We need our own towed sonar vehicle: the body a survey boat pulls behind it on an armoured cable to map the seabed and the layers under it. Customers are survey contractors who each order one, so we'd build about 20 a year, with a spare port for whatever extra 12 V sensor they bring. It has to give side scan to both sides at 100 and 400 kHz, and a sub-bottom chirp from 4 to 9 kHz, down to 2,000 m. It should tow level from 1 to 8 knots with nobody steering it.

The boats are small. Keep it under 2.3 m long, 1.1 m wide and 170 kg in air. The cable ends in a half-inch anchor shackle to RR-C-271 (pin 15.9 mm, jaw 20.6, ears 30.2) and a six-contact underwater plug that brings 375 V DC. Plan on 60 W mean. The cable's armour earths whatever metal it's shackled to. Leave a place for a safety strop as well. A snag can pull 7 kN forward. People will grab it by hand, so any grip takes 700 N. It lands swinging, so whatever touches the deck first takes 700 N from below or from the side, and the tail takes 200 N sideways from the water. It must stand on deck by itself, and the crew must be able to get the electronics out at sea with hand tools.

This is a premium product: a lost survey day hurts more than a dearer part, but don't waste money. We're a metalworking shop, two people do the assembly, and at this volume we can't pay for hardened moulds or presswork dies.

## Design

## What depth, cable and deck ask

- **Depth:** 2,000 m is 200 bar on anything that holds air.
- **Snag:** 7 kN forward at the tow point.
- **Handling:** 700 N on a grip or a landing point, 200 N sideways on the tail.
- **Running level from 1 to 8 knots:** the balance changes with speed, so the tow point must be adjustable.

## A flooded body with one small dry bottle

| Choice | Taken | Rejected, and why |
|---|---|---|
| Keeping water out | Flooded shell, 180 mm bottle | A 500 mm pressure hull needs 16 × 500/180 = 44 mm of aluminium, about 320 kg over 1.88 m |
| Bottle metal | Aluminium, 15.6 kg of tube | The same tube in steel is 46 kg |
| Load path | Welded steel frame | A load-bearing shell would need thick, hand-laid laminate |
| Shell | 5 mm ASA sheet, vacuum-formed | Double-curved metal needs press dies or much hand forming |
| Staying level | Fins, low weight, choice of tow hole | Driven fins need motors that stand 200 bar and a share of the 60 W |

Two 50 × 50 × 6 angles run the length of the frame. Arches, cradles and stays stand on them. Handles and skids reach the frame through steel sleeves and shoes, so the shell carries no weight. The sleeve holes have 1.25 mm of play all round. Over the 524 mm from the middle to the farthest sleeve, 30 K moves the plastic about 1.2 mm against the steel, which the play only just takes.

## The tow joint: 7 kN becomes 16

Straight on the plate, the shackle would hinge one way only. A fork turns on a bronze pin, and the shackle's pin crosses it, so the joint follows any pull between the fork's stops.

The 12 mm plate has four holes at 27 mm pitch: the first for survey speed, the second for dead slow, the third for a load astern, the fourth for the strop (shackle pin up to 12 mm). In the first hole the fork swings from level to 122°. In the next two it stops 37° above level.

That stop sets the worst case. The shackle can't tip down to follow a level pull, which acts at its bow, about 50 mm beyond its pin. The bow is then 97 mm above the tow pin and the stop 47 mm ahead of it, so the stop pushes back with 7 × 97/47 = 14.4 kN and the pin carries √(7² + 14.4²) = 16 kN.

- Pin, 14.9 mm: 8 kN × 8.9 mm / 325 mm³ = 219 MPa, and hard-drawn bronze bar yields near 400. A 12.9 mm pin would see 337 MPa, which leaves little to spare.
- Fork at the pin's eye: 16,000/(2 × 9 × 9) = 99 MPa. Where the lug leaves the bridge, it bends with 4.2 kN × 72 mm / 1,770 mm³ = 171 MPa, near the yield of 316. Across the shackle's eye it could reach 4.2 kN × 50 mm / 853 mm³, about 250 MPa, which is past it. So the fork is duplex 2205, which yields at 450 MPa.
- Arches: the pull then acts 318 mm above the rails, and the arches are 332 mm apart, so each takes 7 × 318/332 = 6.7 kN up or down. Two gussets lead the forward pull into the rails.

## Level and upright without power

Three 8 mm acetal fins are bolted 1.1 m behind the first tow hole. Four lead bricks in the bow, 22 kg, bring the weight in water to about 655 mm from the nose, between the second and third holes. This is an estimate until it's trimmed in water.

In air the centre of mass lies further aft, so on the hoist the body hangs 20 to 31° tail down. A polyethylene tail skid therefore lands first. On deck, two belly skids and the tail skid hold it about 3° nose up. With all the weight on the two rear shoes, each presses its skid with 750 N/1,110 mm² = 0.7 MPa.

## Keeping 200 bar out

At the 150 mm seal bore the hoop stress is 2 × 20 × 90²/(90² − 75²) = 131 MPa, about half the yield of 6061-T6. Each cap has two O-rings, with a PTFE back-up ring on the dry side of each. The screw inserts leave only 3.5 mm of tube wall on either side of them, so a pressure test has to prove the ends.

Almost everything else avoids air. Arrays and hydrophone lines are potted solid around their ceramics, and the projector is full of oil at sea pressure. The hydrophones' capped ceramics do hold air, and are bought for 300 bar.

## Sound out, echoes in

Each side array has a 548 mm row of ceramics per band. At 100 kHz the beam is 0.89 × 15/548 rad = 1.4° wide along the track; at 400 kHz, a quarter of that. The faces look 15° down.

The projector clamps ten ceramic rings between a 2.1 kg aluminium head and a 6.1 kg steel tail, so most of the stroke goes to the head. A 5 kHz sweep resolves 1,500/(2 × 5,000) = 0.15 m. Two lines of eight hydrophones lie aft of it, the middle six of each under a damping tile. Their 64 mm pitch is under half a wavelength at 9 kHz (83 mm).

## Pieces and how they're made

| Pieces | Material | Process, and what it asks |
|---|---|---|
| Shell halves | ASA | Vacuum-formed over male tools; 3° draft, openings routed |
| Ribs, plates, tabs, brackets | 316 | Laser-cut, some bent; corners sniped to clear the angle's root |
| Tow fork, tow pin | Duplex 2205, hard-drawn phosphor bronze | Milled, turned |
| Handles | 316 bar | Bent, tapped, powder-coated |
| Bottle, caps, projector housing and lid | 6061-T6 | Turned, hard anodised; bores cut 0.05 mm over |
| Fins; skids | Acetal; HDPE | Routed from sheet |
| Tray | 5052 | Laser-cut, bent |
| Array boots | Neoprene | Pressed in a simple mould; each is also its own potting form |

Connectors, ceramics, transformer, converter, modem, anodes and pressure sensor are bought.

## Power, leads and metals that mustn't touch

60 W at 375 V is 0.16 A. A converter makes 48 V, and a 4,000 µF bank carries the pulses: 11 A for 2 ms drops it by 5.5 V. Each kind of port has its own pin count, so no plug fits another kind. Rubber liners and an acetal bush keep the aluminium bottle off the steel frame, and each side has its own zinc anodes.

## Putting it together and opening it at sea

1. Weld and passivate the frame; fit transformer, ballast, projector, hydrophones and arrays.
2. Strap in the tested bottle, then plug in its leads.
3. Bolt on the tail, raise the lower shell, and fit skids and anodes.
4. Plug in the tow lead, lower the upper shell, pin the fork.

To reach the electronics, switch off the 375 V on the boat and pull the cable's plug while the fork still earths the frame. Then take the fork and strop off the plate, undo the upper shell's 11 seam screws and four M10 bolts, lift it, unplug the leads, undo four strap nuts and take out the bottle. Three screws hold each cap. The same screws, in three other holes, push it off its seals, and the tray comes out with the connector cap.

## Check against the brief

| Target | Verdict |
|---|---|
| 2.3 × 1.1 m | Met: 2.01 × 0.98 m |
| 170 kg | Met by estimate: about 153 kg with oil, over my own budget of 136; to be weighed |
| 2,000 m | Tube wall met; its drilled ends and the caps to be tested |
| Level, 1 to 8 knots | To be tested. Dead slow takes another hole, changed on deck; whether that will do must be asked of the buyer |
| 100 and 400 kHz, 4 to 9 kHz | To be tested; nothing below 4 kHz, which costs depth into the seabed |
| 375 V, 60 W mean | To be tested |
| Shackle, strop | Met: 17 mm eye for the 15.9 pin, 18 mm lug for the 20.6 jaw; 15 mm strop hole |
| Six-contact plug, 12 V port | Drawn; the plug's make and the sensors' current are still to be asked, as the modem and boards share the port's 1 A |
| 7 kN snag | Fork and pin met by sum: in the second and third holes the pin sees 219 MPa and the fork about 250, each a little over half its yield. Before release they, the welds and the arches get a proof load |
| 700 N on a grip | Upward met: 350 N × 64 mm / 210 mm³ = 107 MPa in the backing plate, and 316 yields at 205. Lengthwise missed aft: 700 N × 182 mm / 549 mm³ = 232 MPa in the stern cradle's horns, which need bracing to the rails |
| 700 N landing | Belly skids met: at most 860 N × 40 mm / 254 mm³ = 135 MPa, in the spigot under a front post when the push comes at the skid's tip. Tail skid to be tested: from below, its plate sees about 71 MPa as a plain beam, but it's held only at its edges; from the side, 700 N × 185 mm / 630 mm³ = 206 MPa if one lug takes it all, at the yield of 316, so the lugs must be thicker |
| 200 N on the tail | Met at mid-fin, where water pushes: 31 MPa. The same push at the tip could reach 73 MPa, past acetal's yield of about 65; the brief doesn't ask for that, and 10 mm fins would see 46 MPa |
| Stands alone; opens with hand tools | Met to about 20° of roll: the centre of mass is some 250 mm up, 100 mm inside the skids' line; opened by the steps above |
| Cost | Not costed; parts and two fitters' hours to be priced before release |

design.py (build123d, millimetres) builds the pieces and their assembly, and ends with product, the parts list, where each made piece names the folder of its shop programs. Its other words: bodies: what moves as one, the first standing still; joins: how the copies of a body hold; joints: a tree, each at 0 in the pose drawn; holds_by: the pair that keeps a setting, or hand, or load; stops: copies that meet at the end of a range; cables: drawn only; order: each copy with the way it comes from, and how far; show: about six seconds of the product at work; stands: false if it is held, hung or bolted down; mounted: what a wall, door or bench holds; yearly: how many are made in a year; spec: the ratings, loads, sizes and flows of such a product; balances: it walks, flies, swims or balances. Part 1 of 3:

FILE: design.py
"""Towed side scan and sub-bottom sonar vehicle: a flooded shell on a welded frame, with a pressure bottle, two side arrays, a projector and two hydrophone lines.

Sizes are in hull coordinates: x to port, y aft from the nose, z up from the seam.
"""
import math
from bisect import bisect
from functools import cache
from itertools import accumulate

from build123d import *


HALF_BEAM, WALL, SEAM_GAP, DRAFT, SKIRT = 254, 5, 10, 3, 6
SIDE_RUN = (200, 1280)  # the straight of the seam, at full beam
BOW = ((0, 0), (50, 6), (90, 23), (125, 47), (155, 63), (190, 76), (225, 98), (245, 128), (HALF_BEAM, SIDE_RUN[0]))
STERN = ((0, 1880), (50, 1878), (90, 1870), (125, 1848), (155, 1805), (190, 1710), (225, 1575), (245, 1440), (HALF_BEAM, SIDE_RUN[1]))
DECK = ((0, 192), (50, 188), (90, 169), (125, 142), (155, 124), (190, 111), (225, 84), (245, 47), (HALF_BEAM, -SKIRT))
BILGE = ((225, 73), (245, 43), (HALF_BEAM, -SKIRT))
BOTTOM = ((0, 130), (50, 128), (90, 123), (125, 116), (155, 108), (195, 94), *BILGE)  # depth behind the belly
BELLY = ((0, 226), (60, 226), (95, 226), (115, 226), (130, 221), (145, 202), (160, 166), (178, 119), (195, 96), *BILGE)
UPPER, LOWER = 1, -1
SIDES = PORT, STARBOARD = 1, -1
SHOULDERS = {UPPER: (145, 1340), LOWER: (225, 1420)}  # where bow and stern meet the straight run, on the centreline
FULLNESS = {UPPER: (2.7, 5), LOWER: (2.15, 2.1)}  # of bow and stern; 2 is an ellipse
STERN_DROOP = {UPPER: 0.4, LOWER: 0}  # the share of its height that the after deck falls by
BELLY_RAMP = (665, 1020)
CHIN = ((0, 2), (50, 6), (90, 14), (125, 19), (160, 20), (195, 13), (225, 3), (HALF_BEAM, 0))  # the belly's front stands so far back, under a crease that runs round the bow and fades at the nose
CREASE, CREASE_BLEND = ((0, 72), (50, 74), (90, 84), (125, 96), (160, 104), (195, 110), (HALF_BEAM, 110)), 40  # its depth, and the height over which it steps back

# Clearance holes and thread pitches by screw size
CLEAR = {3: 3.4, 4: 4.5, 5: 5.5, 6: 6.6, 8: 9, 10: 11, 16: 17.5}
PITCH = {3: 0.5, 4: 0.7, 5: 0.8, 6: 1, 8: 1.25, 10: 1.5, 12: 1.75, 16: 2}
WASHER = {6: (6.4, 12, 1.6), 8: (8.4, 16, 1.6), 10: (10.5, 20, 2)}  # ISO 7089: bore, outside, thickness
FENDER = {8: (8.4, 24, 2), 10: (10.5, 30, 2.5)}  # ISO 7093

# Seam
STRIP_WIDTH, STRIP_X, STRIP_PLAY = 6, 250.4, 0.1
SEAM_HOLE = 8  # the strips are welded to the tabs, and the shell grows 1 mm each way past their screws
BOW_STRIP = ((135, 58.6, 117), (241, 101, 82), (STRIP_X, 178, 143), (STRIP_X - 0.2, 598))  # corners (x, y, radius) to port of the nose
NOSE_CORNER = (0, -37.6, 179)
STERN_STRIP = ((STRIP_X, 1250), (STRIP_X, 1371, 1400), (223, 1587, 1200), (188, 1700))
TAB_WIDTH, TAB_LEG, TAB_THICK, TAB_HOLE, TAB_BEND, PAD_THICK, PAD_SQUEEZE, PAD_D = 22, 32, 6, 19, 6, 3, 0.3, 20
END_TAB_LEAN, SIDE_TAB_LEAN = 8, 13
END_TABS = ((0, 0, 0), *((side * x, y, side * bearing) for side in SIDES for x, y, bearing in ((146, 59, 26), (213, 1625, 104))))  # x, y and bearing from the nose
SIDE_TABS = tuple((side * x, y, side * bearing) for side in SIDES for x, y, bearing in ((HALF_BEAM, 187, 88), (HALF_BEAM, 555, 90), (HALF_BEAM, 1295, 90)))

# Frame
RAIL_X, RAIL_Z, RAIL_LEG, RAIL_WALL, RAIL_FROM, RAIL_TO, GAUGE = 140, -60, 50, 6, 120, 1670, 103
RAIL_FLOOR, RAIL_TOP, RAIL_INSIDE, RAIL_TOE = RAIL_Z + RAIL_WALL, RAIL_Z + RAIL_LEG, RAIL_X - RAIL_WALL, RAIL_X - RAIL_LEG
SNIPE = 8  # the ribs' corners clear the rolled angle's R7 root, which is drawn sharp
RIB_THICK, RIB_OFFSET, TOW_ARCH_Y, CRADLE_Y = 8, 22, 730, 880
ARCH_TOP, ARCH_OPENING, CRADLE_TOP, CRADLE_BOTTOM = (40, 160), ((RAIL_TOE, 62), (50, 95)), 20, -112
STAY_TOP, STAY_WIDTH, STAY_FOOT = 85, 25, (85, 12)  # height at the tow arch; length and height of a foot
GUSSET_THICK, GUSSET_TOP, GUSSET_WIDTHS = 6, 133, (150, 40)  # height on the tow plate; width there and on the rail
LEAD_HOLE, LEAD_HOLE_D = (112, -18), 30
TAIL_PLATE, TAIL_THICK = ((RAIL_X + 6, 1615), (RAIL_X + 6, 1680), (70, 1815)), 6

# Tow point
TOW_THICK, SPINE_Z, BLADE_BASE, BLADE_TOP = 12, (125, 178), 192, 232
BLADE_FRONT, BLADE_CORNER, BLADE_BACK = 560, 588, 715
TOW_HOLE_D, TOW_HOLE_Y, TOW_HOLE_Z, TOW_PITCH, TOW_HOLES = 15, 615, 211, 27, 4  # level at speed in the first, at dead slow in the second, with a load astern in the third; the last takes the safety strop's shackle
TOW_BREAK = 0.3  # the plate's outline and holes are chamfered on both sides, and drawn sharp
TOW_SLOT = (TOW_THICK + 2, BLADE_BACK - BLADE_FRONT + 4, 3.5)  # width, length, corner radius
THRUST_WASHER, FORK_PLAY = (15.2, 24, 1), 0.8
FORK_HEIGHT, FORK_CHEEK, FORK_GAP = 24, 9, TOW_THICK + 2 * THRUST_WASHER[2] + FORK_PLAY  # the tow cable's fork with its pin
FORK_WIDTH = FORK_GAP + 2 * FORK_CHEEK
FORK_EYE, FORK_EYE_D, FORK_LUG = 84, 17, 18  # for the cable's 1/2 in anchor shackle to RR-C-271 (pin 15.9, jaw 20.6, ears 30.2), which swings across the tow pin and takes the side pull
FORK_RISE, FORK_BRIDGE, FORK_THROAT = 20, 62, 6.5  # the lug is cranked up, so that on the stop the shackle's ear and its bolt's head stay off the deck; the bridge's front, and the radius under the lug
FORK_TOP = FORK_RISE + FORK_LUG / 2
FORK_REACH = TOW_HOLE_Y - BLADE_FRONT - (BLADE_CORNER - BLADE_FRONT) * (TOW_HOLE_Z - FORK_HEIGHT / 2 - BLADE_BASE) / (BLADE_TOP - BLADE_BASE)  # lying level, its bridge rests on the blade
FORK_STOP = 43  # the bridge's upper half is nearer the pin, so that aft it lands on the blade before the shackle does
FORK_CROTCHES = [reach - math.sqrt(FORK_GAP ** 2 - TOW_THICK ** 2) / 2 for reach in (FORK_STOP, FORK_REACH)]
FORK_LENGTH = FORK_EYE + FORK_WIDTH / 2
FORK_SWING = 180 - math.degrees(math.asin((BLADE_TOP - TOW_HOLE_Z) / math.hypot(FORK_STOP, FORK_TOP)) + math.atan2(FORK_TOP, FORK_STOP))
PIN_D, PIN_EYE, PIN_HEAD, PIN_FLATS, PIN_THREAD, PIN_NECK, COTTER_D, COTTER_AT = 14.9, 15, (20, 5), 17, 21, (7.7, 3), 2.5, 16.5

# Deck fittings
HANDLE_YS, HANDLE_FOOT, HANDLE_TILT, HANDLE_BAR, HANDLE_SPAN, HANDLE_RISE, HANDLE_BEND, HANDLE_TAP = (376, 1295), (126.8, 137.2), 32, 18, 128, 51, 25, 13
FOOT_WASHER, TOP_BOLT_OFFSET = (CLEAR[8], 34, 2), 18
BACKING, BACKING_DEPTH, BACKING_THICK = (160, 46), 7, 6
SEAT, SEAT_THICK, SEAT_HOLE = (54, 42), 10, -11
SEAT_DEPTH = BACKING_DEPTH + BACKING_THICK
HANDLE_SLEEVE, SHELL_PLAY = (10.5, 16, BACKING_DEPTH), 2.5  # the bolts close metal to metal, and the shell is free to grow with heat
POST_Y, RING_D, RING_THICK, RING_SEAT, RING_SPIGOT, RING_DISH, POST_BORE = 818, 58, 4, 190.5, (36, 3), (44, 2), 25.5
POST_THREAD, POST_SHANK, POST_NUT = (25, 1.5), 19, (30, 5)  # M25 x 1.5: the lead's plug passes through ring, washer and nut
DECK_WASHER, DECK_WASHER_Z = (POST_BORE, 50, 3), 184
VENT, VENT_D = (36, 782), 26
PROJECTOR_WINDOW, DRAIN_D, DRAIN_YS, HYDROPHONE_WINDOW = 172, 25, (230, 645, 1200, 1500), (24, 1060, 1360)

# Fins: outlines as (y, distance from the axis, corner radius)
FIN_THICK, FIN_EDGE, FIN_TIP, FIN_ROOT = 8, 3, 488, 4.5
SIDE_FIN = ((1636, FIN_ROOT, 5), (1995, FIN_ROOT, 12), (2014, 230, 1500), (2000, FIN_TIP, 6), (1888, FIN_TIP, 10))
UPRIGHT_FIN = ((1636, -FIN_THICK / 2, 5), (1935, -FIN_THICK / 2, 12), (1987, 270, 900), (1964, FIN_TIP, 10), (1886, FIN_TIP, 10))
FIN_BOLT_YS, FIN_BOLT_OFFSET, FIN_SLOT = (1715, 1785), 44, (12, 1715)
CLEAT_THICK, CLEAT_LEG, CLEAT_BEND, CLEAT_LENGTH = 5, 62, 6, 110

# Skids, their posts, ballast, the transformer and the anodes
SKID_FROM, SKID_TO, SKID_Z, SKID_WIDTH, SKID_HEIGHT, SKID_EDGE, SKID_POCKET = 226, 614, -226.4, 40, 40, 10, (26, 22)
POST_YS, POST_D, POST_TAP, POST_PILOT = (290, 570), 22, 14, (8.8, 5)
SHOE, SHOE_THICK = (56, 26), 6  # welded under each post, it stands on the skid through a slot in the shell: 0.7 MPa on deck, 2 in a 3 g landing
POST_PAD = (3, 5)  # a rubber rim, width and height, steadies the shell on each shoe and carries no weight
POST_LENGTH, SHOE_SLOT = RAIL_Z - SKID_Z - SHOE_THICK, [size + 2 * POST_PAD[0] + 0.4 for size in SHOE]
POST_SPIGOT, SPIGOT_HOLE = (14, SHOE_THICK + SKID_HEIGHT - SKID_POCKET[1]), 16  # it passes through shoe and skid, and the skid's screw closes on it
WEB, WEB_THICK, WEB_WINDOW, WEB_Z = (2 * GAUGE - POST_D, 135), 6, (124, 75, 20), -138  # it ties each pair of posts
TAIL_SKID = ((1660, RAIL_TOP, 6), (1660, -105, 30), (1800, -195, 30), (1855, -195, 12), (1855, RAIL_TOP, 6))  # it lands before shell and fins, up to 48 degrees tail down, and at 30 with 12 of roll
TAIL_SKID_THICK, TAIL_SKID_EDGE, TAIL_SKID_BOLTS, TAIL_SKID_SLOT = 20, 5, ((1700, -35), (1765, -35)), (26, 1657, 1858)
LUG, LUG_THICK, LUG_PLAY = (105, 45), 6, 1  # the play takes the skid's sheet as thick as it is sold
BALLAST, BALLAST_X, BALLAST_Y, BALLAST_BOLTS, BALLAST_LAYERS = (100, 100, 50), 68, 178, 70, 2  # lead bricks, as far forward as the bow allows, which bring the weight in water between the second and third tow holes
SHELF, SHELF_THICK, TRANSFORMER, TRANSFORMER_HOLES = (2 * GAUGE + 40, 104), 4, (120, 90, 85), (90, 60)
ANODE, ANODE_TAP = (CLEAR[6], 50, 12), 12  # one for the bottle and one for the projector, both insulated from the frame
FRAME_ANODE, FRAME_ANODE_POCKET = (90, 70, 25), (18, 13)  # two of 0.87 kg, in view between the skids: 1,150 Ah for the frame's 0.2 to 0.4 A; diameters and height
BOSS_TOP, BOSS_Z, BOSS_TAP, BOSS_HOLE = WEB_Z - WEB[1] / 2, -229.5, 12, POST_D + SHELL_PLAY  # each is screwed to a boss under a post web, clear of the shell
TOOTHED_WASHER = (5.3, 9, 0.6)  # on bare seats under the cap and lid screws, they bond tube, caps and housing to the anodes and the earth

# Side arrays; their own x runs along the hull and z looks out
ARRAY_Y, ARRAY_LENGTH, ARRAY_ORIGIN, ARRAY_TILT, ARRAY_CORNER = 923, 580, (225.5, -3), 15, 6
ARRAY_FACE = ((-46, 26), (7, 27.5), (50, 8))  # three points of the face's arc
NOTCH, NOTCH_CORNER = {UPPER: 46.5, LOWER: 55.5}, 6
ARRAY_BACK, ARRAY_BACK_THICK, ARRAY_BOLTS = (632, 84), 8, (606, 44)
BOOT_ROOM, BOOT_WALL, POUR_HOLES, POUR_D = (568, 76, 4), 2, ((-278, 0), (278, 0)), 8  # the boot is poured full of polyurethane under vacuum
ELEMENT_LENGTH, ELEMENT_PITCH, ELEMENT_GAP, FOIL = 88, 89, 16, 0.05
ROWS = LOW_ROW, HIGH_ROW = (-20, 13, 15, 6), (15, 3.5, 4, 1.5)  # 100 and 400 kHz, with beams of 58 and 54 degrees: place across, width, thickness of the ceramic and of its quarter-wave strips
ROW_LENGTH = ELEMENT_GAP + 4 * ELEMENT_PITCH + 2 * ELEMENT_LENGTH
BRACKET_THICK, BRACKET_WIDTH, BRACKET_BEND, BRACKET_BOLTS, BRACKET_TOP = 5, 58, 8, 30, 38

# Pressure bottle
BOTTLE_Z, BOTTLE_FROM, BOTTLE_LENGTH, BOTTLE_D, BOTTLE_BORE = 42, 780, 700, 180, 148
ANODISE = 0.05  # the hard coat: half grows outward, so bores are cut this much over, and spigots and grooves this much under
SEAL_BORE, SEAL_LENGTH, LEAD_IN, SPIGOT_D = 150 + ANODISE, 30, (1.5, 3), 149.9 - ANODISE  # as coated, an H8 bore and an e7 spigot with 0.1 of play
GROOVE_D, GROOVE_WIDTH, GROOVES, RING_CORD = 144.4 - ANODISE, 4.8, (5, 14), 3.53  # AS568-255 rings, bore 142.47, are drawn as stretched into the groove
BACKUP_RING = (144.4, 150, 1.4)  # ISO 3601-4: on the dry side of each cap's O-ring, it closes the gap against 200 bar; the oil-filled projector needs none
CAP_GROOVE_WIDTH = GROOVE_WIDTH + BACKUP_RING[2]
CAP_D, CAP_THICK, CAP_SPIGOT, CAP_PCD, CAP_POCKET = 190, 20, 25, 165, (10, 6)
SCREW_ANGLES, JACK_ANGLES, SCREW_ROOM = (0, 120, 230), (60, 180, 300), 24  # uneven, so that a cap fits one way; its screws engage before the rings bite
PEG, PEG_HOLE, PEG_DEPTH, KEEPER, KEEPER_THICK, KEEPER_HOLE = (10, 30), 9.98, 14, (2 * GAUGE + 34, 36), 6, 16  # they stop the bottle lengthwise, and hold its motion sensor within 0.2 degrees of roll
BUSH_BORE, BUSH_D, BUSH_FLANGE = 10.5, KEEPER_HOLE + 0.15, (22, 3)  # with the liners, it insulates the aluminium bottle from the steel frame
INSERT_D, INSERT_PITCH, INSERT_LENGTH, DOWEL, DOWEL_HOLE = 8, 1, 10, (5, 12), 4.98
PORT_D, PORT_PITCH, PORT_CORE, PORT_TAP, PORT_SHANK = 11.11, 1.27, 9.9, 16, 12.7  # 7/16-20 UNF ports
PORTS = {"tow": (22, 54), "port array": (-54, 22), "starboard array": (54, 22), "projector": (0, 10), "port hydrophone": (-54, -22), "starboard hydrophone": (54, -22), "option": (-22, 54)}
CONTACTS, CONTACT, CONTACT_PCD = {"tow": 4, "array": 5, "projector": 3, "hydrophone": 2, "option": 7}, (2, 6), 9  # no plug fits another kind of port; only the tow lead's has sockets
RELIEF_AT, SENSOR_AT, PLUG_REACH = (20, -22), (-20, -22), 72
SENSOR_HEAD, SENSOR_FACE = (17, 12), (12, 1)  # screwed in from the sea, which seats it; its thread stays dry, and its diaphragm is open to rinsing
JACK_POCKET, EARTH_AT, EARTH_TAG = 9, (46, 44), (4.3, 13, 8, 0.8)  # the pocket lets a cap screw jack both rings out; the tag's hole, reach, width and thickness
FACE_RING = (12.4, 1.8)  # AS568-014
LINER_THICK, LINER_WIDTH, SADDLE_R = 3, 80, BOTTLE_D / 2 + 2.6
STRAP_THICK, STRAP_WIDTH, STRAP_BEND, STRAP_FOOT, STRAP_BOLT_X, STRAP_OFFSET = 4, 40, 4, 128, 114, 36
STRAP_GAP = 3  # left under its feet when the nuts are drawn to 1 kN each

# Electronics tray; its own x runs aft
TRAY_LENGTH, TRAY_WIDTH, TRAY_THICK, TRAY_DROP, TRAY_BEND, TRAY_LIP, TRAY_END = 630, 108, 2, 34, 2, 14, (64, 28)
TRAY_LIP_LENGTH, TRAY_SCREWS, TRAY_TAP, GUIDE_D, GUIDE_THICK, GUIDE_WINDOW = TRAY_LENGTH - 24, (40, 19), 10, 147, 8, (20, 70)
BOARD, BOARD_THICK, BOARD_HOLES, BOARD_PITCH, BOARD_FIRST, STANDOFF, STANDOFF_D = (88, 96), 1.6, (78, 86), 96, 220, 10, 4.2
BOARD_X = {name: BOARD_FIRST - BOARD_PITCH * k for k, name in enumerate(("receiver", "processor", "transmitter", "profiler", "power", "line"))}
CONVERTER, CONVERTER_HOLES, MODEM, MODEM_HOLES = (61, 58, 13), (50.8, 48.3), (60, 70, 18), (50, 60)  # a half brick
FUSE_AT, FUSE_HOLE = (-32, -16), 2.7  # the line board's 500 V fuse holder and its fixing hole
WIRE_HOLE_D, WIRE_BUSH = 7, 4.2
WIRE_HOLES = {"converter in": (BOARD_X["power"] - BOARD_PITCH / 2, 12), "converter out": (BOARD_X["power"] + BOARD_PITCH / 2, 12),
              "modem line": (BOARD_X["profiler"] - BOARD_PITCH / 2, -6), "modem supply": (BOARD_X["profiler"] - BOARD_PITCH / 2, -20), "modem data": (BOARD_X["profiler"] + BOARD_PITCH / 2, -6)}
SOCKETS = {  # the middle of each board's connectors
    "line": {"J1": (-20, -38), "J2": (22, 38), "J3": (22, -38)},
    "power": {"J1": (22, 38), "J2": (-2, 38), "J3": (-22, 38), "J4": (-14, -40), "J5": (14, -40)},
    "transmitter": {"J1": (0, 38), "J2": (24, 43), "J3": (-18, -41), "J4": (18, -41), "J5": (0, -3)},
    "profiler": {"J1": (-20, 38), "J2": (14, 40), "J3": (25, -40)},
    "processor": {"J1": (-24, -40), "J2": (14, 40), "J3": (-22, 40), "J4": (-38, 14), "J5": (-38, -12), "J6": (0, -40), "J7": (22, -40)},
    "receiver": {"J1": (-14, 40), "J2": (-18, -40), "J3": (8, -40), "J4": (24, -40)}}

# Sub-bottom projector, a piston transducer for chirps of 4 to 9 kHz, resonant at 4.7, its bolt drawn to 30 kN, filled with 2.8 l of castor oil; its own z rises from the housing's mouth
PROJECTOR_Y, PROJECTOR_Z, POT_D, POT_NECK, POT_SHOULDER, POT_HEIGHT, POT_MOUTH = 428, -197, 200, 172, 119, 232, (176, 95)
LID_THICK, LID_SPIGOT, LID_PCD, LID_PORT, LID_FILL = 12, 14, 161, (-30, -50), (30, 50)
HEAD_D, HEAD_RIM, HEAD_HEIGHT, HEAD_TOP, HEAD_TAP = 164, 12, 55, 80, 29  # the rubber round its rim flexes as the oil shrinks with depth
CERAMIC, CERAMICS, ELECTRODE_THICK, ELECTRODE_TAB, SLEEVE = (30, 52, 6), 10, 0.5, (8, 12), (17, 29.6, 65.3)
STACK_PITCH = CERAMIC[2] + ELECTRODE_THICK
STACK_TOP = HEAD_HEIGHT + CERAMICS * STACK_PITCH + ELECTRODE_THICK
TAIL_D, TAIL_HEIGHT, CUSHION_THICK, CUSHION_NOTCH = 130, 60, 10, 10
FACE_THICK, FACE_RING_THICK, FACE_PCD, FACE_SCREWS, HANGER_PCD = 6, 4, 188, 12, 186
HANGER, HANGER_THICK, ISOLATOR_PITCH = (2 * GAUGE + 44, 214), 8, 160
ISOLATOR_D, ISOLATOR_NECK, ISOLATOR_BORE, ISOLATOR_TUBE, ISOLATOR_SQUEEZE = 32, 20, 11.7, (8.4, 12, 28), 1.2  # two halves grip a tube, which sets their squeeze
BAFFLE_THICK, LID_BAFFLE_D, LID_BAFFLE_HOLE = 10, 146, 28

# Hydrophone lines: capped, air-backed ceramics are wired up on a ladder, slid into the hose and potted there with their lead
HYDROPHONE_AT, HYDROPHONE_FROM, HYDROPHONE_LENGTH, HOSE_D, HOSE_BORE = (62, -84), 815, 570, 32, 24
CYLINDER, CYLINDER_FIRST, CYLINDER_PITCH, CYLINDERS, BUNG, HYDROPHONE_LEAD_D, LEAD_POTTED = (18, 44), 26, 64, 8, (20, 6), 6, 25
LADDER, LADDER_THICK = (23, 504), 2
HOSE_HOLE_D, GROMMET_LIP = 42, (1.5, 4)
BAFFLE_FROM, BAFFLE_TO, BAFFLE_PLATE_THICK, BAFFLE_BOLT_YS, BAFFLE_EAR = 905, 1292, 3, (950, 1150), 36

BOW_ARCH_Y, STERN_CRADLE_Y = [y + RIB_OFFSET for y in HANDLE_YS]
STRAP_YS = (CRADLE_Y - STRAP_OFFSET, STERN_CRADLE_Y + STRAP_OFFSET)
KEEPER_Y = BOTTLE_FROM + BOTTLE_LENGTH + CAP_THICK / 2
BRACKET_YS = [ARRAY_Y + way * ARRAY_BOLTS[0] / 2 for way in (-1, 1)]
BRACKET_BOLT_YS = [y + way * BRACKET_BOLTS / 2 for y in BRACKET_YS for way in (-1, 1)]
BALLAST_BOLT_YS = [BALLAST_Y + way * BALLAST_BOLTS / 2 for way in (-1, 1)]
ISOLATOR_YS = [PROJECTOR_Y + way * ISOLATOR_PITCH / 2 for way in (-1, 1)]
RAIL_HOLES = [*((GAUGE, y, CLEAR[8]) for y in sorted((*BALLAST_BOLT_YS, *POST_YS, *ISOLATOR_YS, *BRACKET_BOLT_YS, *BAFFLE_BOLT_YS))), *((STRAP_BOLT_X, y, CLEAR[10]) for y in STRAP_YS)]
BASE = (Align.CENTER, Align.CENTER, Align.MIN)
TOP = (Align.CENTER, Align.CENTER, Align.MAX)


# ---------------------------------------------------------------- Hull

@cache
def batten(line):
    """A fair curve through a line's offsets, as a function of the angle round the hull."""
    angles, values = [math.asin(x / HALF_BEAM) for x, _ in line], [value for _, value in line]
    steps = [b - a for a, b in zip(angles, angles[1:])]
    rates = [(b - a) / h for a, b, h in zip(values, values[1:], steps)]
    slopes = [0] * len(line)
    for _ in range(30):
        for k, (g, h) in enumerate(zip(steps, steps[1:]), 1):
            slopes[k] = (h * (3 * rates[k - 1] - slopes[k - 1]) + g * (3 * rates[k] - slopes[k + 1])) / (2 * (g + h))
        slopes[-1] = (3 * rates[-1] - slopes[-2]) / 2

    def offset_at(angle):
        k = min(bisect(angles, abs(angle)), len(steps)) - 1
        t, h = (abs(angle) - angles[k]) / steps[k], steps[k]
        return (1 - t) ** 2 * ((1 + 2 * t) * values[k] + t * h * slopes[k]) + t * t * ((3 - 2 * t) * values[k + 1] + (t - 1) * h * slopes[k + 1])
    return offset_at


def eased(t):
    t = min(max(t, 0), 1)
    return t * t * (3 - 2 * t)


def skin(half, angle, s):
    """A point of the outer skin. s runs from 0 at the bow to 1 at its shoulder, 2 and 3 at the ends of the belly's ramp, 4 at the stern's shoulder and 5 at the stern."""
    bow, stern, deck, bottom, belly = (batten(line)(angle) for line in (BOW, STERN, DECK, BOTTOM, BELLY))
    front, back = (edge + (middle - edge) * math.cos(angle) for middle, edge in zip(SHOULDERS[half], SIDE_RUN))
    fore, aft = (deck + SKIRT,) * 2 if half == UPPER else (belly + SKIRT, bottom + SKIRT)
    lean, n = math.tan(math.radians(DRAFT)), FULLNESS[half][s > 1]
    if 1 < s < 4:
        stations, k = (front, *BELLY_RAMP, back), int(s) - 1
        y, z = stations[k] + (stations[k + 1] - stations[k]) * (s % 1), fore + (aft - fore) * eased(s - 2)
    else:
        turn, tip, shoulder, z, way, droop = (s, bow, front, fore, 1, 0) if s <= 1 else (5 - s, stern, back, aft, -1, STERN_DROOP[half])
        u, v = math.cos(turn * math.pi / 2), math.sin(turn * math.pi / 2)
        size = (abs(u) ** n + abs(v) ** n) ** (1 / n)
        z *= v / size * (1 - droop * abs(u / size) ** 2.5)
        if half == LOWER and s <= 1:
            tip += batten(CHIN)(angle) * eased(1 + (z - SKIRT - batten(CREASE)(angle)) / CREASE_BLEND)
        y = shoulder + (tip + way * lean * (z - SKIRT) - shoulder) * u / size
    return Vector((HALF_BEAM - lean * (z - SKIRT)) * math.sin(angle), y, half * (z - SKIRT))


def buttock(half, angle, depth, last):
    """One lengthwise section of a half hull, so far inside the outer skin."""
    def spot(s):
        across, along = skin(half, angle + 1e-4, s) - skin(half, angle - 1e-4, s), skin(half, angle, s + 1e-4) - skin(half, angle, s - 1e-4)
        outward = Vector(math.copysign(1, angle), 0, 0) if last else (across.cross(along) * half).normalized()
        return skin(half, angle, s) - outward * depth

    def curve(start, count):
        return Edge.make_spline([spot(start + k / count) for k in range(count + 1)], parameters=list(range(count + 1)))

    def line(start, end):
        return Edge.make_line(spot(start), spot(end))

    run = [line(1, 4)] if half == UPPER else [line(1, 2), curve(2, 6), line(3, 4)]
    return Wire([curve(0, 12 if half == UPPER else 24), *run, curve(4, 12), line(5, 0)])


@cache
def hull(half, depth=0):
    """The solid half hull, lofted through buttocks at even steps of its girth."""
    fine = [math.radians(k / 10) for k in range(880)]
    girth = [0, *accumulate((skin(half, b, 1.5) - skin(half, a, 1.5)).length for a, b in zip(fine, fine[1:]))]
    count = round(girth[-1] / 16)
    angles = [fine[bisect(girth, girth[-1] * k / count - 1e-6)] for k in range(count + 1)]
    return Solid.make_loft([buttock(half, angle, depth, abs(angle) == angles[-1]) for angle in [-a for a in angles[:0:-1]] + angles])


def reach(half, depth, start, way):
    """How far it is from a point within the hull to its skin."""
    return max((point - start).dot(way) for point, _ in hull(half, depth).find_intersection_points(Axis(start, way)))


@cache
def tab_plane(x, y, bearing):
    """The plane across a seam tab's two pads where they meet the shells; z looks out and x up."""
    out = Vector(math.sin(math.radians(bearing)), -math.cos(math.radians(bearing)), 0)
    starts = {half: Vector(x, y, half * TAB_HOLE) - out * 40 for half in (UPPER, LOWER)}
    high, low = (start + out * reach(half, WALL, start, out) for half, start in starts.items())
    up = (high - low).normalized()
    return Plane((high + low) / 2, x_dir=up, z_dir=out - up * out.dot(up))


def tab_place(spot, lean):
    """A tab's place: its own origin lies on the ridge of its outer face."""
    slant = math.radians(lean)
    return tab_plane(*spot).location * Pos(0, 0, TAB_HOLE * math.sin(slant) - (PAD_THICK - PAD_SQUEEZE) * math.cos(slant))


def tab_leg(half, lean):
    """On a tab: its outer face, at the hole for that half of the shell."""
    return Rot(0, half * lean, 0) * Pos(half * TAB_HOLE, 0, 0)


TABS = [*((spot, END_TAB_LEAN) for spot in END_TABS), *((spot, SIDE_TAB_LEAN) for spot in SIDE_TABS)]


@cache
def seam_seats(half):
    """Where the washers of the seam screws sit on a shell."""
    seats = []
    for spot, lean in TABS:
        leg = Plane(tab_place(spot, lean) * tab_leg(half, lean))
        rim = [leg.from_local_coords((*polar(r, a), -20)) for r in (WASHER[6][0] / 2, WASHER[6][1] / 2) for a in range(0, 360, 90)]
        seats.append(leg.offset(max(reach(half, 0, point, leg.z_dir) for point in rim) - 20 + 0.03).location)
    return seats


def grip_plane(side, y):
    """The spot faces of a handle: x along its bar, y inboard."""
    tilt = math.radians(HANDLE_TILT)
    return Plane((side * HANDLE_FOOT[0], y, HANDLE_FOOT[1]), x_dir=(0, side, 0), z_dir=(side * math.sin(tilt), 0, math.cos(tilt)))


def array_plane(side):
    """The front of a side array's backing."""
    tilt = math.radians(ARRAY_TILT)
    return Plane((side * ARRAY_ORIGIN[0], ARRAY_Y, ARRAY_ORIGIN[1]), x_dir=(0, side, 0), z_dir=(side * math.cos(tilt), 0, -math.sin(tilt)))


GRIPS = [grip_plane(side, y) for y in HANDLE_YS for side in SIDES]
HANDLE_FEET = [(way * HANDLE_SPAN / 2, 0) for way in (-1, 1)]
TOP_BOLT = (0, -TOP_BOLT_OFFSET)
SLEEVE_HOLE = HANDLE_SLEEVE[1] + SHELL_PLAY
SPOT_FACES = ((HANDLE_FEET, FOOT_WASHER[1] + SHELL_PLAY), ([TOP_BOLT], FENDER[10][1] + SHELL_PLAY))  # spots and their diameter


# ---------------------------------------------------------------- Features that many pieces share

def polar(radius, angle):
    return radius * math.cos(math.radians(angle)), radius * math.sin(math.radians(angle))


def circle_of(pcd, count, start=0):
    return [polar(pcd / 2, start + 360 * k / count) for k in range(count)]


def corners_of(size):
    return [(u * size[0] / 2, v * size[1] / 2) for u, v in ((-1, -1), (1, -1), (1, 1), (-1, 1))]


def mirrored(half):
    """A whole outline from the corners of its right half."""
    return [*half, *((-x, *rest) for x, *rest in reversed(half))]


def outline(corners):
    """A face through corners (x, y) or (x, y, radius)."""
    with BuildSketch() as sketch:
        Polygon(*[corner[:2] for corner in corners], align=None)
        for x, y, *radius in corners:
            if radius:
                fillet(sketch.vertices().sort_by_distance((x, y, 0))[0], radius[0])
    return sketch.sketch


def bent_line(corners):
    """A line through corners (x, y, radius), between two plain ends."""
    with BuildLine() as line:
        FilletPolyline(*[corner[:2] for corner in corners], radius=[corner[2] for corner in corners[1:-1]])
    return line.line


def band(corners, thick):
    """The section of a strip that is bent along a middle line."""
    with BuildSketch() as sketch:
        trace(bent_line(corners).edges(), line_width=thick)
    return sketch.sketch


def spin(profile):
    """Revolves a profile of (diameter, z) about z."""
    revolve(Plane.XZ * outline([(d / 2, z) for d, z in profile]), Axis.Z)


def cut_holes(places, d):
    with Locations(*places):
        Circle(d / 2, mode=Mode.SUBTRACT)


def bore_down(places, d, depth):
    """Holes that go down from each place."""
    with Locations(*places):
        Cylinder(d / 2, depth, align=TOP, mode=Mode.SUBTRACT)


def drill_down(places, d, depth):
    """Blind holes that end in the drill's point."""
    bore_down(places, d, depth)
    with Locations(*places), Locations((0, 0, -depth)):
        Cone(0, d / 2, d / 2 / math.tan(math.radians(59)), align=TOP, mode=Mode.SUBTRACT)


def tap_down(places, d, depth, pitch=None):
    """Blind threads, drilled three pitches deeper."""
    pitch = pitch or PITCH[d]
    drill_down(places, core_of(d, pitch), depth + 3 * pitch)
    bore_down(places, d, depth)


def core_of(d, pitch):
    return round(d - pitch + 0.01, 1)


def on_top(spots, z):
    return [Pos(x, y, z) for x, y in spots]


def underneath(spots, z):
    return [Pos(x, y, z) * Rot(180, 0, 0) for x, y in spots]


def ring(bore, outside, thick):
    with BuildPart() as part:
        with BuildSketch():
            Circle(outside / 2)
            Circle(bore / 2, mode=Mode.SUBTRACT)
        extrude(amount=thick)
    return part.part


def slab(length, width, thick):
    with BuildPart() as part:
        Box(length, width, thick, align=BASE)
    return part.part


# ---------------------------------------------------------------- Shell, seam and what stands on the deck

def shell(half):
    """Adds a half shell with its array notches and seam holes."""
    add(hull(half))
    split(bisect_by=Plane.XY.offset(half * (SEAM_GAP / 2 + STRIP_PLAY)), keep=Keep.TOP if half == UPPER else Keep.BOTTOM)
    add(hull(half, WALL), mode=Mode.SUBTRACT)
    with BuildSketch(Plane.YZ) as notch:
        with Locations((ARRAY_Y, 0)):
            RectangleRounded(ARRAY_LENGTH + 2, 2 * NOTCH[half], NOTCH_CORNER)
    extrude(notch.sketch, amount=HALF_BEAM + 10, both=True, mode=Mode.SUBTRACT)
    bore_down([seat * Pos(0, 0, 2) * Rot(0, 0, 45) for seat in seam_seats(half)], SEAM_HOLE, WALL + 6)


def make_upper_shell():
    with BuildPart() as part:
        shell(UPPER)
        with BuildSketch(Plane.XY.offset(-SKIRT)):
            with Locations((0, (BLADE_FRONT + BLADE_BACK) / 2)):
                RectangleRounded(*TOW_SLOT)
            with Locations((0, POST_Y)):
                Circle(RING_SPIGOT[0] / 2 + 0.2)
            with Locations(VENT):
                Circle(VENT_D / 2)
            with Locations((0, FIN_SLOT[1] + 100)):
                SlotCenterToCenter(200, FIN_SLOT[0], rotation=90)
        extrude(amount=BLADE_TOP, mode=Mode.SUBTRACT)
        bore_down([Pos(0, POST_Y, RING_SEAT + 5)], RING_D + 1, 5)
        for spots, face in SPOT_FACES:
            places = [grip.location * Pos(*spot, 5) for grip in GRIPS for spot in spots]
            bore_down(places, face, 5)
            bore_down(places, SLEEVE_HOLE, 15)
    return part.part


def make_lower_shell():
    with BuildPart() as part:
        shell(LOWER)
        width, start, end = HYDROPHONE_WINDOW
        slot, front, back = TAIL_SKID_SLOT
        with BuildSketch():  # windows, drains and the openings for skids and anodes
            with Locations((0, PROJECTOR_Y)):
                Circle(PROJECTOR_WINDOW / 2)
            with Locations(*[(0, y) for y in DRAIN_YS]):
                Circle(DRAIN_D / 2)
            with Locations(*[(side * HYDROPHONE_AT[0], (start + end) / 2) for side in SIDES]):
                SlotCenterToCenter(end - start, width, rotation=90)
            with Locations(*[(side * GAUGE, y) for side in SIDES for y in POST_YS]):
                SlotOverall(*SHOE_SLOT, rotation=90)
            with Locations(*[(0, y) for y in POST_YS]):
                Circle(BOSS_HOLE / 2)
            with Locations((0, (front + back) / 2)):
                RectangleRounded(slot, back - front, 6)
        extrude(amount=-BELLY[0][1] - 10, mode=Mode.SUBTRACT)
    return part.part


BOW_STRIP_LINE = [*((-x, *rest) for x, *rest in reversed(BOW_STRIP)), NOSE_CORNER, *BOW_STRIP]


def seam_strip(corners):
    with BuildPart() as part:
        extrude(band(corners, STRIP_WIDTH), amount=SEAM_GAP / 2, both=True)
    return part.part


def make_bow_strip():
    return seam_strip(BOW_STRIP_LINE)


def make_stern_strip():
    return seam_strip(STERN_STRIP)


def tab_line(lean):
    """The middle line of a tab, as (x, z)."""
    ridge = -TAB_THICK / 2 / math.cos(math.radians(lean))
    x, drop = polar(TAB_LEG, lean)
    return [(-x, ridge - drop), (0, ridge, TAB_BEND + TAB_THICK / 2), (x, ridge - drop)]


def seam_tab(lean):
    with BuildPart() as part:
        extrude(Plane.XZ * band(tab_line(lean), TAB_THICK), amount=TAB_WIDTH / 2, both=True)
        bore_down([tab_leg(half, lean) for half in (UPPER, LOWER)], 6, TAB_THICK)
    return part.part


def make_end_tab():
    return seam_tab(END_TAB_LEAN)


def make_side_tab():
    return seam_tab(SIDE_TAB_LEAN)


def make_tab_pad():
    return ring(CLEAR[6], PAD_D, PAD_THICK)


HANDLE_LINE = [(-HANDLE_SPAN / 2, 0), (-HANDLE_SPAN / 2, HANDLE_RISE, HANDLE_BEND), (HANDLE_SPAN / 2, HANDLE_RISE, HANDLE_BEND), (HANDLE_SPAN / 2, 0)]


def make_handle():
    with BuildPart() as part:
        with BuildSketch() as bar:
            with Locations(HANDLE_FEET[0]):
                Circle(HANDLE_BAR / 2)
        sweep(bar.sketch, path=Plane.XZ * Wire(bent_line(HANDLE_LINE).edges()))
        tap_down(underneath(HANDLE_FEET, 0), 8, HANDLE_TAP)
    return part.part


def make_handle_washer():
    return ring(*FOOT_WASHER)


def handle_plate(thick, foot_hole, top_hole):
    with BuildPart() as part:
        with BuildSketch():
            with Locations((0, -TOP_BOLT_OFFSET / 2)):
                RectangleRounded(*BACKING, 8)
            cut_holes(HANDLE_FEET, foot_hole)
            cut_holes([TOP_BOLT], top_hole)
        extrude(amount=thick)
    return part.part


def make_handle_backing():
    return handle_plate(BACKING_THICK, CLEAR[8], CLEAR[10])


def make_handle_pad():
    return handle_plate(PAD_THICK, HANDLE_SLEEVE[1], HANDLE_SLEEVE[1])


def make_handle_sleeve():
    return ring(*HANDLE_SLEEVE)


DECK_RING_TOP = [(RING_DISH[0] - 4, RING_THICK - RING_DISH[1]), (RING_DISH[0], RING_THICK), (RING_D - 4, RING_THICK), (RING_D, RING_THICK - 2)]
DECK_RING_UNDER = [(RING_D, 0), (RING_SPIGOT[0], 0), (RING_SPIGOT[0], 0.5 - RING_SPIGOT[1]), (RING_SPIGOT[0] - 1, -RING_SPIGOT[1])]


def make_deck_ring():
    with BuildPart() as part:
        spin([(POST_BORE, RING_THICK - RING_DISH[1]), *DECK_RING_TOP, *DECK_RING_UNDER, (POST_BORE, -RING_SPIGOT[1])])
    return part.part


def make_deck_washer():
    return ring(*DECK_WASHER)


def make_deck_pad():
    return ring(RING_SPIGOT[0], DECK_WASHER[1], PAD_THICK)


def fin(corners, offset):
    with BuildPart() as part:
        extrude(outline(corners), amount=FIN_THICK / 2, both=True)
        fillet([edge for face in part.faces().filter_by(Axis.Z) for edge in face.edges()], FIN_EDGE)
        bore_down(on_top([(y, offset) for y in FIN_BOLT_YS], FIN_THICK / 2), CLEAR[8], FIN_THICK)
    return part.part


def make_side_fin():
    return fin(SIDE_FIN, FIN_BOLT_OFFSET)


def make_upright_fin():
    return fin(UPRIGHT_FIN, FIN_BOLT_OFFSET)


CLEAT_MIDDLE = (FIN_THICK + CLEAT_THICK) / 2
CLEAT_LINE = [(CLEAT_LEG, CLEAT_MIDDLE), (CLEAT_MIDDLE, CLEAT_MIDDLE, CLEAT_BEND + CLEAT_THICK / 2), (CLEAT_MIDDLE, CLEAT_LEG)]
FIN_BOLT_MIDDLE = sum(FIN_BOLT_YS) / 2
CLEAT_FACE, CLEAT_YS = FIN_THICK / 2 + CLEAT_THICK, [y - FIN_BOLT_MIDDLE for y in FIN_BOLT_YS]
CLEAT_HOLES = [*(Pos(FIN_BOLT_OFFSET, y, CLEAT_FACE) for y in CLEAT_YS), *(Pos(CLEAT_FACE, y, FIN_BOLT_OFFSET) * Rot(0, 90, 0) for y in CLEAT_YS)]


def make_fin_cleat():
    with BuildPart() as part:
        extrude(Plane.XZ * band(CLEAT_LINE, CLEAT_THICK), amount=CLEAT_LENGTH / 2, both=True)
        bore_down(CLEAT_HOLES, CLEAR[8], CLEAT_THICK)
    return part.part


SKID_OUTLINE = [(SKID_TO, -SKID_WIDTH / 2), (SKID_TO, SKID_WIDTH / 2), (SKID_FROM, SKID_WIDTH / 2, SKID_WIDTH / 2 - 2), (SKID_FROM, -SKID_WIDTH / 2, SKID_WIDTH / 2 - 2)]


def make_skid():
    """Built sole up."""
    with BuildPart() as part:
        extrude(outline(SKID_OUTLINE), amount=SKID_HEIGHT)
        fillet(part.faces().sort_by(Axis.Z)[-1].edges().sort_by(Axis.X)[:-1], SKID_EDGE)
        bolts = on_top([(y, 0) for y in POST_YS], SKID_HEIGHT)
        bore_down(bolts, *SKID_POCKET)
        bore_down(bolts, SPIGOT_HOLE, SKID_HEIGHT)
    return part.part


def post_end(z, way, d, length):
    """From the tip of a spigot to the post's shoulder at z."""
    return [(d - 1, z + way * length), (d, z + way * (length - 0.5)), (d, z), (POST_D - 1, z), (POST_D, z - way * 0.5)]


POST_TOP, POST_FOOT = post_end(POST_LENGTH, 1, *POST_PILOT), post_end(0, -1, *POST_SPIGOT)


def make_skid_post():
    with BuildPart() as part:
        spin([(0, POST_TOP[0][1]), *POST_TOP, *POST_FOOT[::-1], (0, POST_FOOT[0][1])])
        tap_down(underneath([(0, 0)], -POST_SPIGOT[1]), 8, POST_TAP)
    return part.part


def make_post_shoe():
    with BuildPart() as part:
        with BuildSketch():
            SlotOverall(*SHOE, rotation=90)
            cut_holes([(0, 0)], POST_SPIGOT[0] + 0.4)
        extrude(amount=SHOE_THICK)
    return part.part


def make_post_pad():
    width, height = POST_PAD
    with BuildPart() as part:
        with BuildSketch():
            SlotOverall(*(size + 2 * width for size in SHOE), rotation=90)
            SlotOverall(*SHOE, rotation=90, mode=Mode.SUBTRACT)
        extrude(amount=height)
    return part.part


BOSS_LENGTH = BOSS_TOP - BOSS_Z
BOSS_PROFILE = [(POST_D - 2, BOSS_LENGTH), (POST_D, BOSS_LENGTH - 1), (POST_D, 0)]


def make_anode_boss():
    """Built seat up."""
    with BuildPart() as part:
        spin([(0, BOSS_LENGTH), *BOSS_PROFILE, (0, 0)])
        tap_down(on_top([(0, 0)], BOSS_LENGTH), 8, BOSS_TAP)
    return part.part


def make_post_web():
    with BuildPart() as part:
        with BuildSketch():
            Rectangle(*WEB)
            RectangleRounded(*WEB_WINDOW, mode=Mode.SUBTRACT)
        extrude(amount=WEB_THICK)
    return part.part


def make_tail_skid():
    with BuildPart() as part:
        extrude(outline(TAIL_SKID), amount=TAIL_SKID_THICK / 2, both=True)
        fillet([edge for face in part.faces().filter_by(Axis.Z) for edge in face.edges()], TAIL_SKID_EDGE)
        bore_down(on_top(TAIL_SKID_BOLTS, TAIL_SKID_THICK / 2), CLEAR[8], TAIL_SKID_THICK)
    return part.part


def make_tail_lug():
    middle, (length, height) = sum(y for y, _ in TAIL_SKID_BOLTS) / 2, LUG
    front, back = middle - length / 2, middle + length / 2
    with BuildPart() as part:
        with BuildSketch():
            add(outline([(front, RAIL_TOP), (front, RAIL_TOP - height, 15), (back, RAIL_TOP - height, 15), (back, RAIL_TOP)]))
            cut_holes(TAIL_SKID_BOLTS, CLEAR[8])
        extrude(amount=LUG_THICK)
    return part.part


# ---------------------------------------------------------------- Frame

def rail_holes(side):
    """As (x, y, d) on the rail itself, whose back is at x = 0 and whose middle at y = 0."""
    return [(RAIL_X - x, -side * (y - (RAIL_FROM + RAIL_TO) / 2), d) for x, y, d in RAIL_HOLES]


def rail(side):
    with BuildPart() as part:
        with BuildSketch(Plane.XZ):
            Polygon((0, 0), (RAIL_LEG, 0), (RAIL_LEG, RAIL_WALL), (RAIL_WALL, RAIL_WALL), (RAIL_WALL, RAIL_LEG), (0, RAIL_LEG), align=None)
        extrude(amount=(RAIL_TO - RAIL_FROM) / 2, both=True)
        for x, y, d in rail_holes(side):
            bore_down([Pos(x, y, RAIL_WALL)], d, RAIL_WALL)
    return part.part


def make_port_rail():
    return rail(PORT)


def make_starboard_rail():
    return rail(STARBOARD)


def shoulder():
    """The outer and inner end of the edge that carries a handle seat."""
    ends = [grip_plane(PORT, 0).from_local_coords((0, -TOP_BOLT_OFFSET + way * (SEAT[1] / 2 - 3), -SEAT_DEPTH - SEAT_THICK)) for way in (-1, 1)]
    return [(end.X, end.Z) for end in ends]


RIB_ROOT = ((RAIL_INSIDE - SNIPE, RAIL_FLOOR), (RAIL_INSIDE, RAIL_FLOOR + SNIPE))


def make_arch():
    (leg, knee), crown = ARCH_OPENING
    with BuildPart() as part:
        with BuildSketch():
            add(outline(mirrored([(*crown, 30), (leg, knee, 20), (leg, RAIL_FLOOR), *RIB_ROOT, (RAIL_INSIDE, STAY_TOP + 1), *shoulder(), (*ARCH_TOP, 30)])))
            cut_holes([(side * LEAD_HOLE[0], LEAD_HOLE[1]) for side in SIDES], LEAD_HOLE_D)
            with Locations((0, SPINE_Z[0])):
                Rectangle(TOW_THICK + 0.4, BLADE_TOP, align=(Align.CENTER, Align.MIN), mode=Mode.SUBTRACT)
        extrude(amount=RIB_THICK)
    return part.part


def cradle(horn):
    keel = RAIL_TOE - 0.5
    with BuildPart() as part:
        with BuildSketch():
            add(outline(mirrored([(keel, CRADLE_BOTTOM, 24), (keel, RAIL_FLOOR), *RIB_ROOT, *horn])))
            cut_holes([(0, BOTTLE_Z)], 2 * SADDLE_R)
            with Locations((0, BOTTLE_Z)):
                Rectangle(2 * SADDLE_R, BLADE_TOP, align=(Align.CENTER, Align.MIN), mode=Mode.SUBTRACT)
            for (x, z), d in ((HYDROPHONE_AT, HOSE_HOLE_D), (LEAD_HOLE, LEAD_HOLE_D)):
                cut_holes([(side * x, z) for side in SIDES], d)
        extrude(amount=RIB_THICK)
    return part.part


def make_cradle():
    return cradle([(RAIL_INSIDE, CRADLE_TOP, 10)])


def make_stern_cradle():
    return cradle([(RAIL_INSIDE, 0), *shoulder(), (SADDLE_R, BOTTLE_Z + 20)])


def make_handle_seat():
    with BuildPart() as part:
        with BuildSketch():
            RectangleRounded(*SEAT, 4)
            cut_holes([(SEAT_HOLE, 0)], 10)
        extrude(amount=SEAT_THICK)
    return part.part

TOW_HOLE_SPOTS = [(TOW_HOLE_Y + TOW_PITCH * k, TOW_HOLE_Z) for k in range(TOW_HOLES)]


def make_tow_plate():
    (low, high), front, back = SPINE_Z, BOW_ARCH_Y - 14, TOW_ARCH_Y + 14
    with BuildPart() as part:
        with BuildSketch():
            add(outline([(front, low), (back, low), (back, high, 8), (BLADE_BACK, high, 4), (BLADE_BACK, BLADE_TOP, 3), (BLADE_CORNER, BLADE_TOP, 8),
                         (BLADE_FRONT, BLADE_BASE), (BLADE_FRONT, high, 4), (front, high, 8)]))
            cut_holes(TOW_HOLE_SPOTS, TOW_HOLE_D)
        extrude(amount=TOW_THICK)
    return part.part


GUSSET_SLOPE = Vector(RAIL_INSIDE + 1 - TOW_THICK / 2, 0, RAIL_TOP - GUSSET_TOP)


def make_gusset():
    """Leads the cable's forward pull from the tow plate down into a rail."""
    top, foot = GUSSET_WIDTHS
    with BuildPart() as part:
        with BuildSketch():
            add(outline([(0, 0), (0, -top), (GUSSET_SLOPE.length, -foot), (GUSSET_SLOPE.length, 0)]))
        extrude(amount=GUSSET_THICK)
    return part.part


def make_stay():
    """Stands on a rail and leans on the tow arch: the truss that carries the stern."""
    front, back, (foot, toe) = BOW_ARCH_Y + 2 * RIB_THICK, STERN_CRADLE_Y - 2 * RIB_THICK, STAY_FOOT
    with BuildPart() as part:
        with BuildSketch():
            add(outline([(front, RAIL_TOP), (front + foot, RAIL_TOP), (TOW_ARCH_Y, STAY_TOP - STAY_WIDTH, 60), (back - foot, RAIL_TOP), (back, RAIL_TOP),
                         (back, RAIL_TOP + toe, 4), (TOW_ARCH_Y, STAY_TOP, 60), (front, RAIL_TOP + toe, 4)]))
        extrude(amount=RAIL_WALL)
    return part.part


def make_tail_plate():
    with BuildPart() as part:
        with BuildSketch():
            add(outline(mirrored([(*corner, 8) for corner in TAIL_PLATE])))
            cut_holes([(side * FIN_BOLT_OFFSET, y) for side in SIDES for y in FIN_BOLT_YS], CLEAR[8])
        extrude(amount=TAIL_THICK)
    return part.part


def make_keeper():
    with BuildPart() as part:
        with BuildSketch():
            RectangleRounded(*KEEPER, 4)
            cut_holes([(0, 0)], KEEPER_HOLE)
        extrude(amount=KEEPER_THICK)
    return part.part


BUSH_MOUTH = [(BUSH_BORE + 2, -BUSH_FLANGE[1]), (BUSH_BORE, 1 - BUSH_FLANGE[1])]


def make_keeper_bush():
    """Built flange down; z = 0 bears on the keeper."""
    d, thick = BUSH_FLANGE
    with BuildPart() as part:
        spin([(BUSH_BORE, KEEPER_THICK), (BUSH_D - 1, KEEPER_THICK), (BUSH_D, KEEPER_THICK - 0.5), (BUSH_D, 0), (d, 0), (d, -thick), *BUSH_MOUTH])
    return part.part


def make_transformer_shelf():
    with BuildPart() as part:
        with BuildSketch():
            RectangleRounded(*SHELF, 8)
            cut_holes(corners_of((2 * GAUGE, BALLAST_BOLTS)), CLEAR[8])
            cut_holes(corners_of(TRANSFORMER_HOLES), CLEAR[6])
        extrude(amount=SHELF_THICK)
    return part.part


# ---------------------------------------------------------------- Tow fork

def fork_side():
    """Seen along the pin: round the eye, up the cheek's back to the lug, and down the bridge."""
    r, knee, under = FORK_HEIGHT / 2, FORK_CROTCHES[0], FORK_TOP - FORK_LUG
    tangent = polar(r, math.degrees(math.atan2(FORK_TOP, -knee) - math.acos(r / math.hypot(knee, FORK_TOP))))
    with BuildSketch() as sketch:
        add(outline([(0, -r), tangent, (-knee, FORK_TOP), (-FORK_LENGTH, FORK_TOP), (-FORK_LENGTH, under), (-FORK_BRIDGE, under, FORK_THROAT), (-FORK_BRIDGE, -r, 4)]))
        Circle(r)
    return sketch.sketch


def make_tow_fork():
    """The pin runs along y, and the shackle's pin along z."""
    with BuildPart() as part:
        with BuildSketch():
            with Locations((-FORK_EYE / 2, 0)):
                SlotCenterToCenter(FORK_EYE, FORK_WIDTH)
            Rectangle(FORK_WIDTH, FORK_WIDTH)
            cut_holes([(-FORK_EYE, 0)], FORK_EYE_D)
        extrude(amount=FORK_TOP, both=True)
        for crotch, way in zip(FORK_CROTCHES, (1, -1)):
            with BuildSketch():
                SlotCenterToCenter(2 * crotch, FORK_GAP)
            extrude(amount=way * FORK_TOP, mode=Mode.SUBTRACT)
        with BuildSketch(Plane.XZ):
            add(fork_side())
            Circle(PIN_EYE / 2, mode=Mode.SUBTRACT)
        extrude(amount=FORK_WIDTH, both=True, mode=Mode.INTERSECT)
    return part.part


def make_thrust_washer():
    return ring(*THRUST_WASHER)


PIN_END = FORK_WIDTH + PIN_THREAD
PIN_PROFILE = [(7.6, PIN_END), (10, PIN_END - 1.2), (10, FORK_WIDTH + PIN_NECK[1]), (PIN_NECK[0], FORK_WIDTH + PIN_NECK[1]), (PIN_NECK[0], FORK_WIDTH),
               (PIN_D - 1, FORK_WIDTH), (PIN_D, FORK_WIDTH - 0.5), (PIN_D, 0), (PIN_HEAD[0], 0), (PIN_HEAD[0], 0.5 - PIN_HEAD[1]), (PIN_HEAD[0] - 1, -PIN_HEAD[1])]


def make_tow_pin():
    with BuildPart() as part:
        spin([(0, PIN_END), *PIN_PROFILE, (0, -PIN_HEAD[1])])
        with Locations(*[(0, way * (PIN_FLATS / 2 + 5), 0) for way in (-1, 1)]):
            Box(PIN_HEAD[0], 10, PIN_HEAD[1], align=TOP, mode=Mode.SUBTRACT)
        bore_down([Pos(0, 5, FORK_WIDTH + COTTER_AT) * Rot(-90, 0, 0)], COTTER_D, 10)
    return part.part


# ---------------------------------------------------------------- Side arrays

ARRAY_LEAD_AT = (0, 0)
ELEMENT_XS = [way * (ELEMENT_GAP / 2 + ELEMENT_LENGTH / 2 + ELEMENT_PITCH * k) for way in (-1, 1) for k in range(3)]


def make_array_backing():
    with BuildPart() as part:
        with BuildSketch():
            RectangleRounded(*ARRAY_BACK, 6)
            cut_holes(corners_of(ARRAY_BOLTS), CLEAR[8])
            cut_holes([ARRAY_LEAD_AT], PORT_D)
            cut_holes(POUR_HOLES, POUR_D)
        extrude(amount=ARRAY_BACK_THICK)
    return part.part


def array_block(depth):
    """The array's outside, with its face so much lower."""
    low, middle, high = ((across, height - depth) for across, height in ARRAY_FACE)
    with BuildPart() as part:
        with BuildSketch(Plane.YZ):
            with BuildLine():
                ThreePointArc(low, middle, high)
                Polyline(high, (high[0], 0), (low[0], 0), low)
            make_face()
        extrude(amount=ARRAY_LENGTH / 2, both=True)
    return part.part


def boot_room():
    with BuildPart() as part:
        add(array_block(BOOT_WALL))
        with BuildSketch():
            RectangleRounded(*BOOT_ROOM)
        extrude(amount=ARRAY_BACK[1], mode=Mode.INTERSECT)
    return part.part


def make_array_boot():
    with BuildPart() as part:
        add(array_block(0))
        fillet(part.edges().filter_by(Axis.Z), ARRAY_CORNER)
        add(boot_room(), mode=Mode.SUBTRACT)
    return part.part


def row_levels(row):
    """The heights of a row's layers: strip, foil, ceramic, foil, strip, and its top."""
    _, _, ceramic, strip = row
    return [0, *accumulate((strip, FOIL, ceramic, FOIL, strip))]


def make_array_potting():
    """Fills all that the rows and the connector leave of the boot, and both pouring holes."""
    with BuildPart() as part:
        add(boot_room())
        with Locations(*POUR_HOLES):
            Cylinder(POUR_D / 2, ARRAY_BACK_THICK, align=TOP)
        bore_down(underneath([ARRAY_LEAD_AT], 0), PORT_D, PORT_SHANK - ARRAY_BACK_THICK)
        for row in ROWS:
            (across, width, thick, _), levels = row, row_levels(row)
            with Locations((0, across, 0), (0, across, levels[3])):
                Box(ROW_LENGTH, width, levels[2], align=BASE, mode=Mode.SUBTRACT)
            with Locations(*[(x, across, levels[2]) for x in ELEMENT_XS]):
                Box(ELEMENT_LENGTH, width, thick, align=BASE, mode=Mode.SUBTRACT)
    return part.part


def make_low_strip():
    """Matches the ceramics to the sea in front, and parts them from the steel behind."""
    return slab(ROW_LENGTH, LOW_ROW[1], LOW_ROW[3])


def make_high_strip():
    return slab(ROW_LENGTH, HIGH_ROW[1], HIGH_ROW[3])


def make_low_foil():
    return slab(ROW_LENGTH, LOW_ROW[1], FOIL)


def make_high_foil():
    return slab(ROW_LENGTH, HIGH_ROW[1], FOIL)


def bracket_line():
    """The middle line of an array bracket, as (x, z): under the rail, then up behind the backing."""
    top = array_plane(PORT).from_local_coords((0, BRACKET_TOP, -ARRAY_BACK_THICK - BRACKET_THICK / 2))
    z = RAIL_Z - BRACKET_THICK / 2
    return [(RAIL_TOE - 2, z), (top.X - (top.Z - z) * math.tan(math.radians(ARRAY_TILT)), z, BRACKET_BEND + BRACKET_THICK / 2), (top.X, top.Z)]


BRACKET_HOLES = [*on_top([(GAUGE, way * BRACKET_BOLTS / 2) for way in (-1, 1)], RAIL_Z),
                 *(Pos(0, -ARRAY_Y, 0) * array_plane(PORT).location * Pos(0, way * ARRAY_BOLTS[1] / 2, -ARRAY_BACK_THICK) for way in (-1, 1))]


def make_array_bracket():
    with BuildPart() as part:
        extrude(Plane.XZ * band(bracket_line(), BRACKET_THICK), amount=BRACKET_WIDTH / 2, both=True)
        bore_down(BRACKET_HOLES, CLEAR[8], BRACKET_THICK)
    return part.part


# ---------------------------------------------------------------- Pressure bottle

def seal_mouth(end, way):
    """The seal bore at an end of a tube, from its mouth inward; way points into the tube."""
    return [(SEAL_BORE + LEAD_IN[0], end), (SEAL_BORE, end + way * LEAD_IN[1]), (SEAL_BORE, end + way * SEAL_LENGTH), (BOTTLE_BORE, end + way * (SEAL_LENGTH + 1))]


CAP_SCREWS, CAP_JACKS = ([polar(CAP_PCD / 2, angle) for angle in angles] for angles in (SCREW_ANGLES, JACK_ANGLES))
INSERT_PLACES, DOWEL_PLACES = ([*on_top(spots, BOTTLE_LENGTH), *underneath([(-x, y) for x, y in spots], 0)] for spots in (CAP_SCREWS, CAP_JACKS))
PEG_PLACE = Pos(0, -CAP_D / 2, CAP_THICK / 2) * Rot(90, 0, 0)
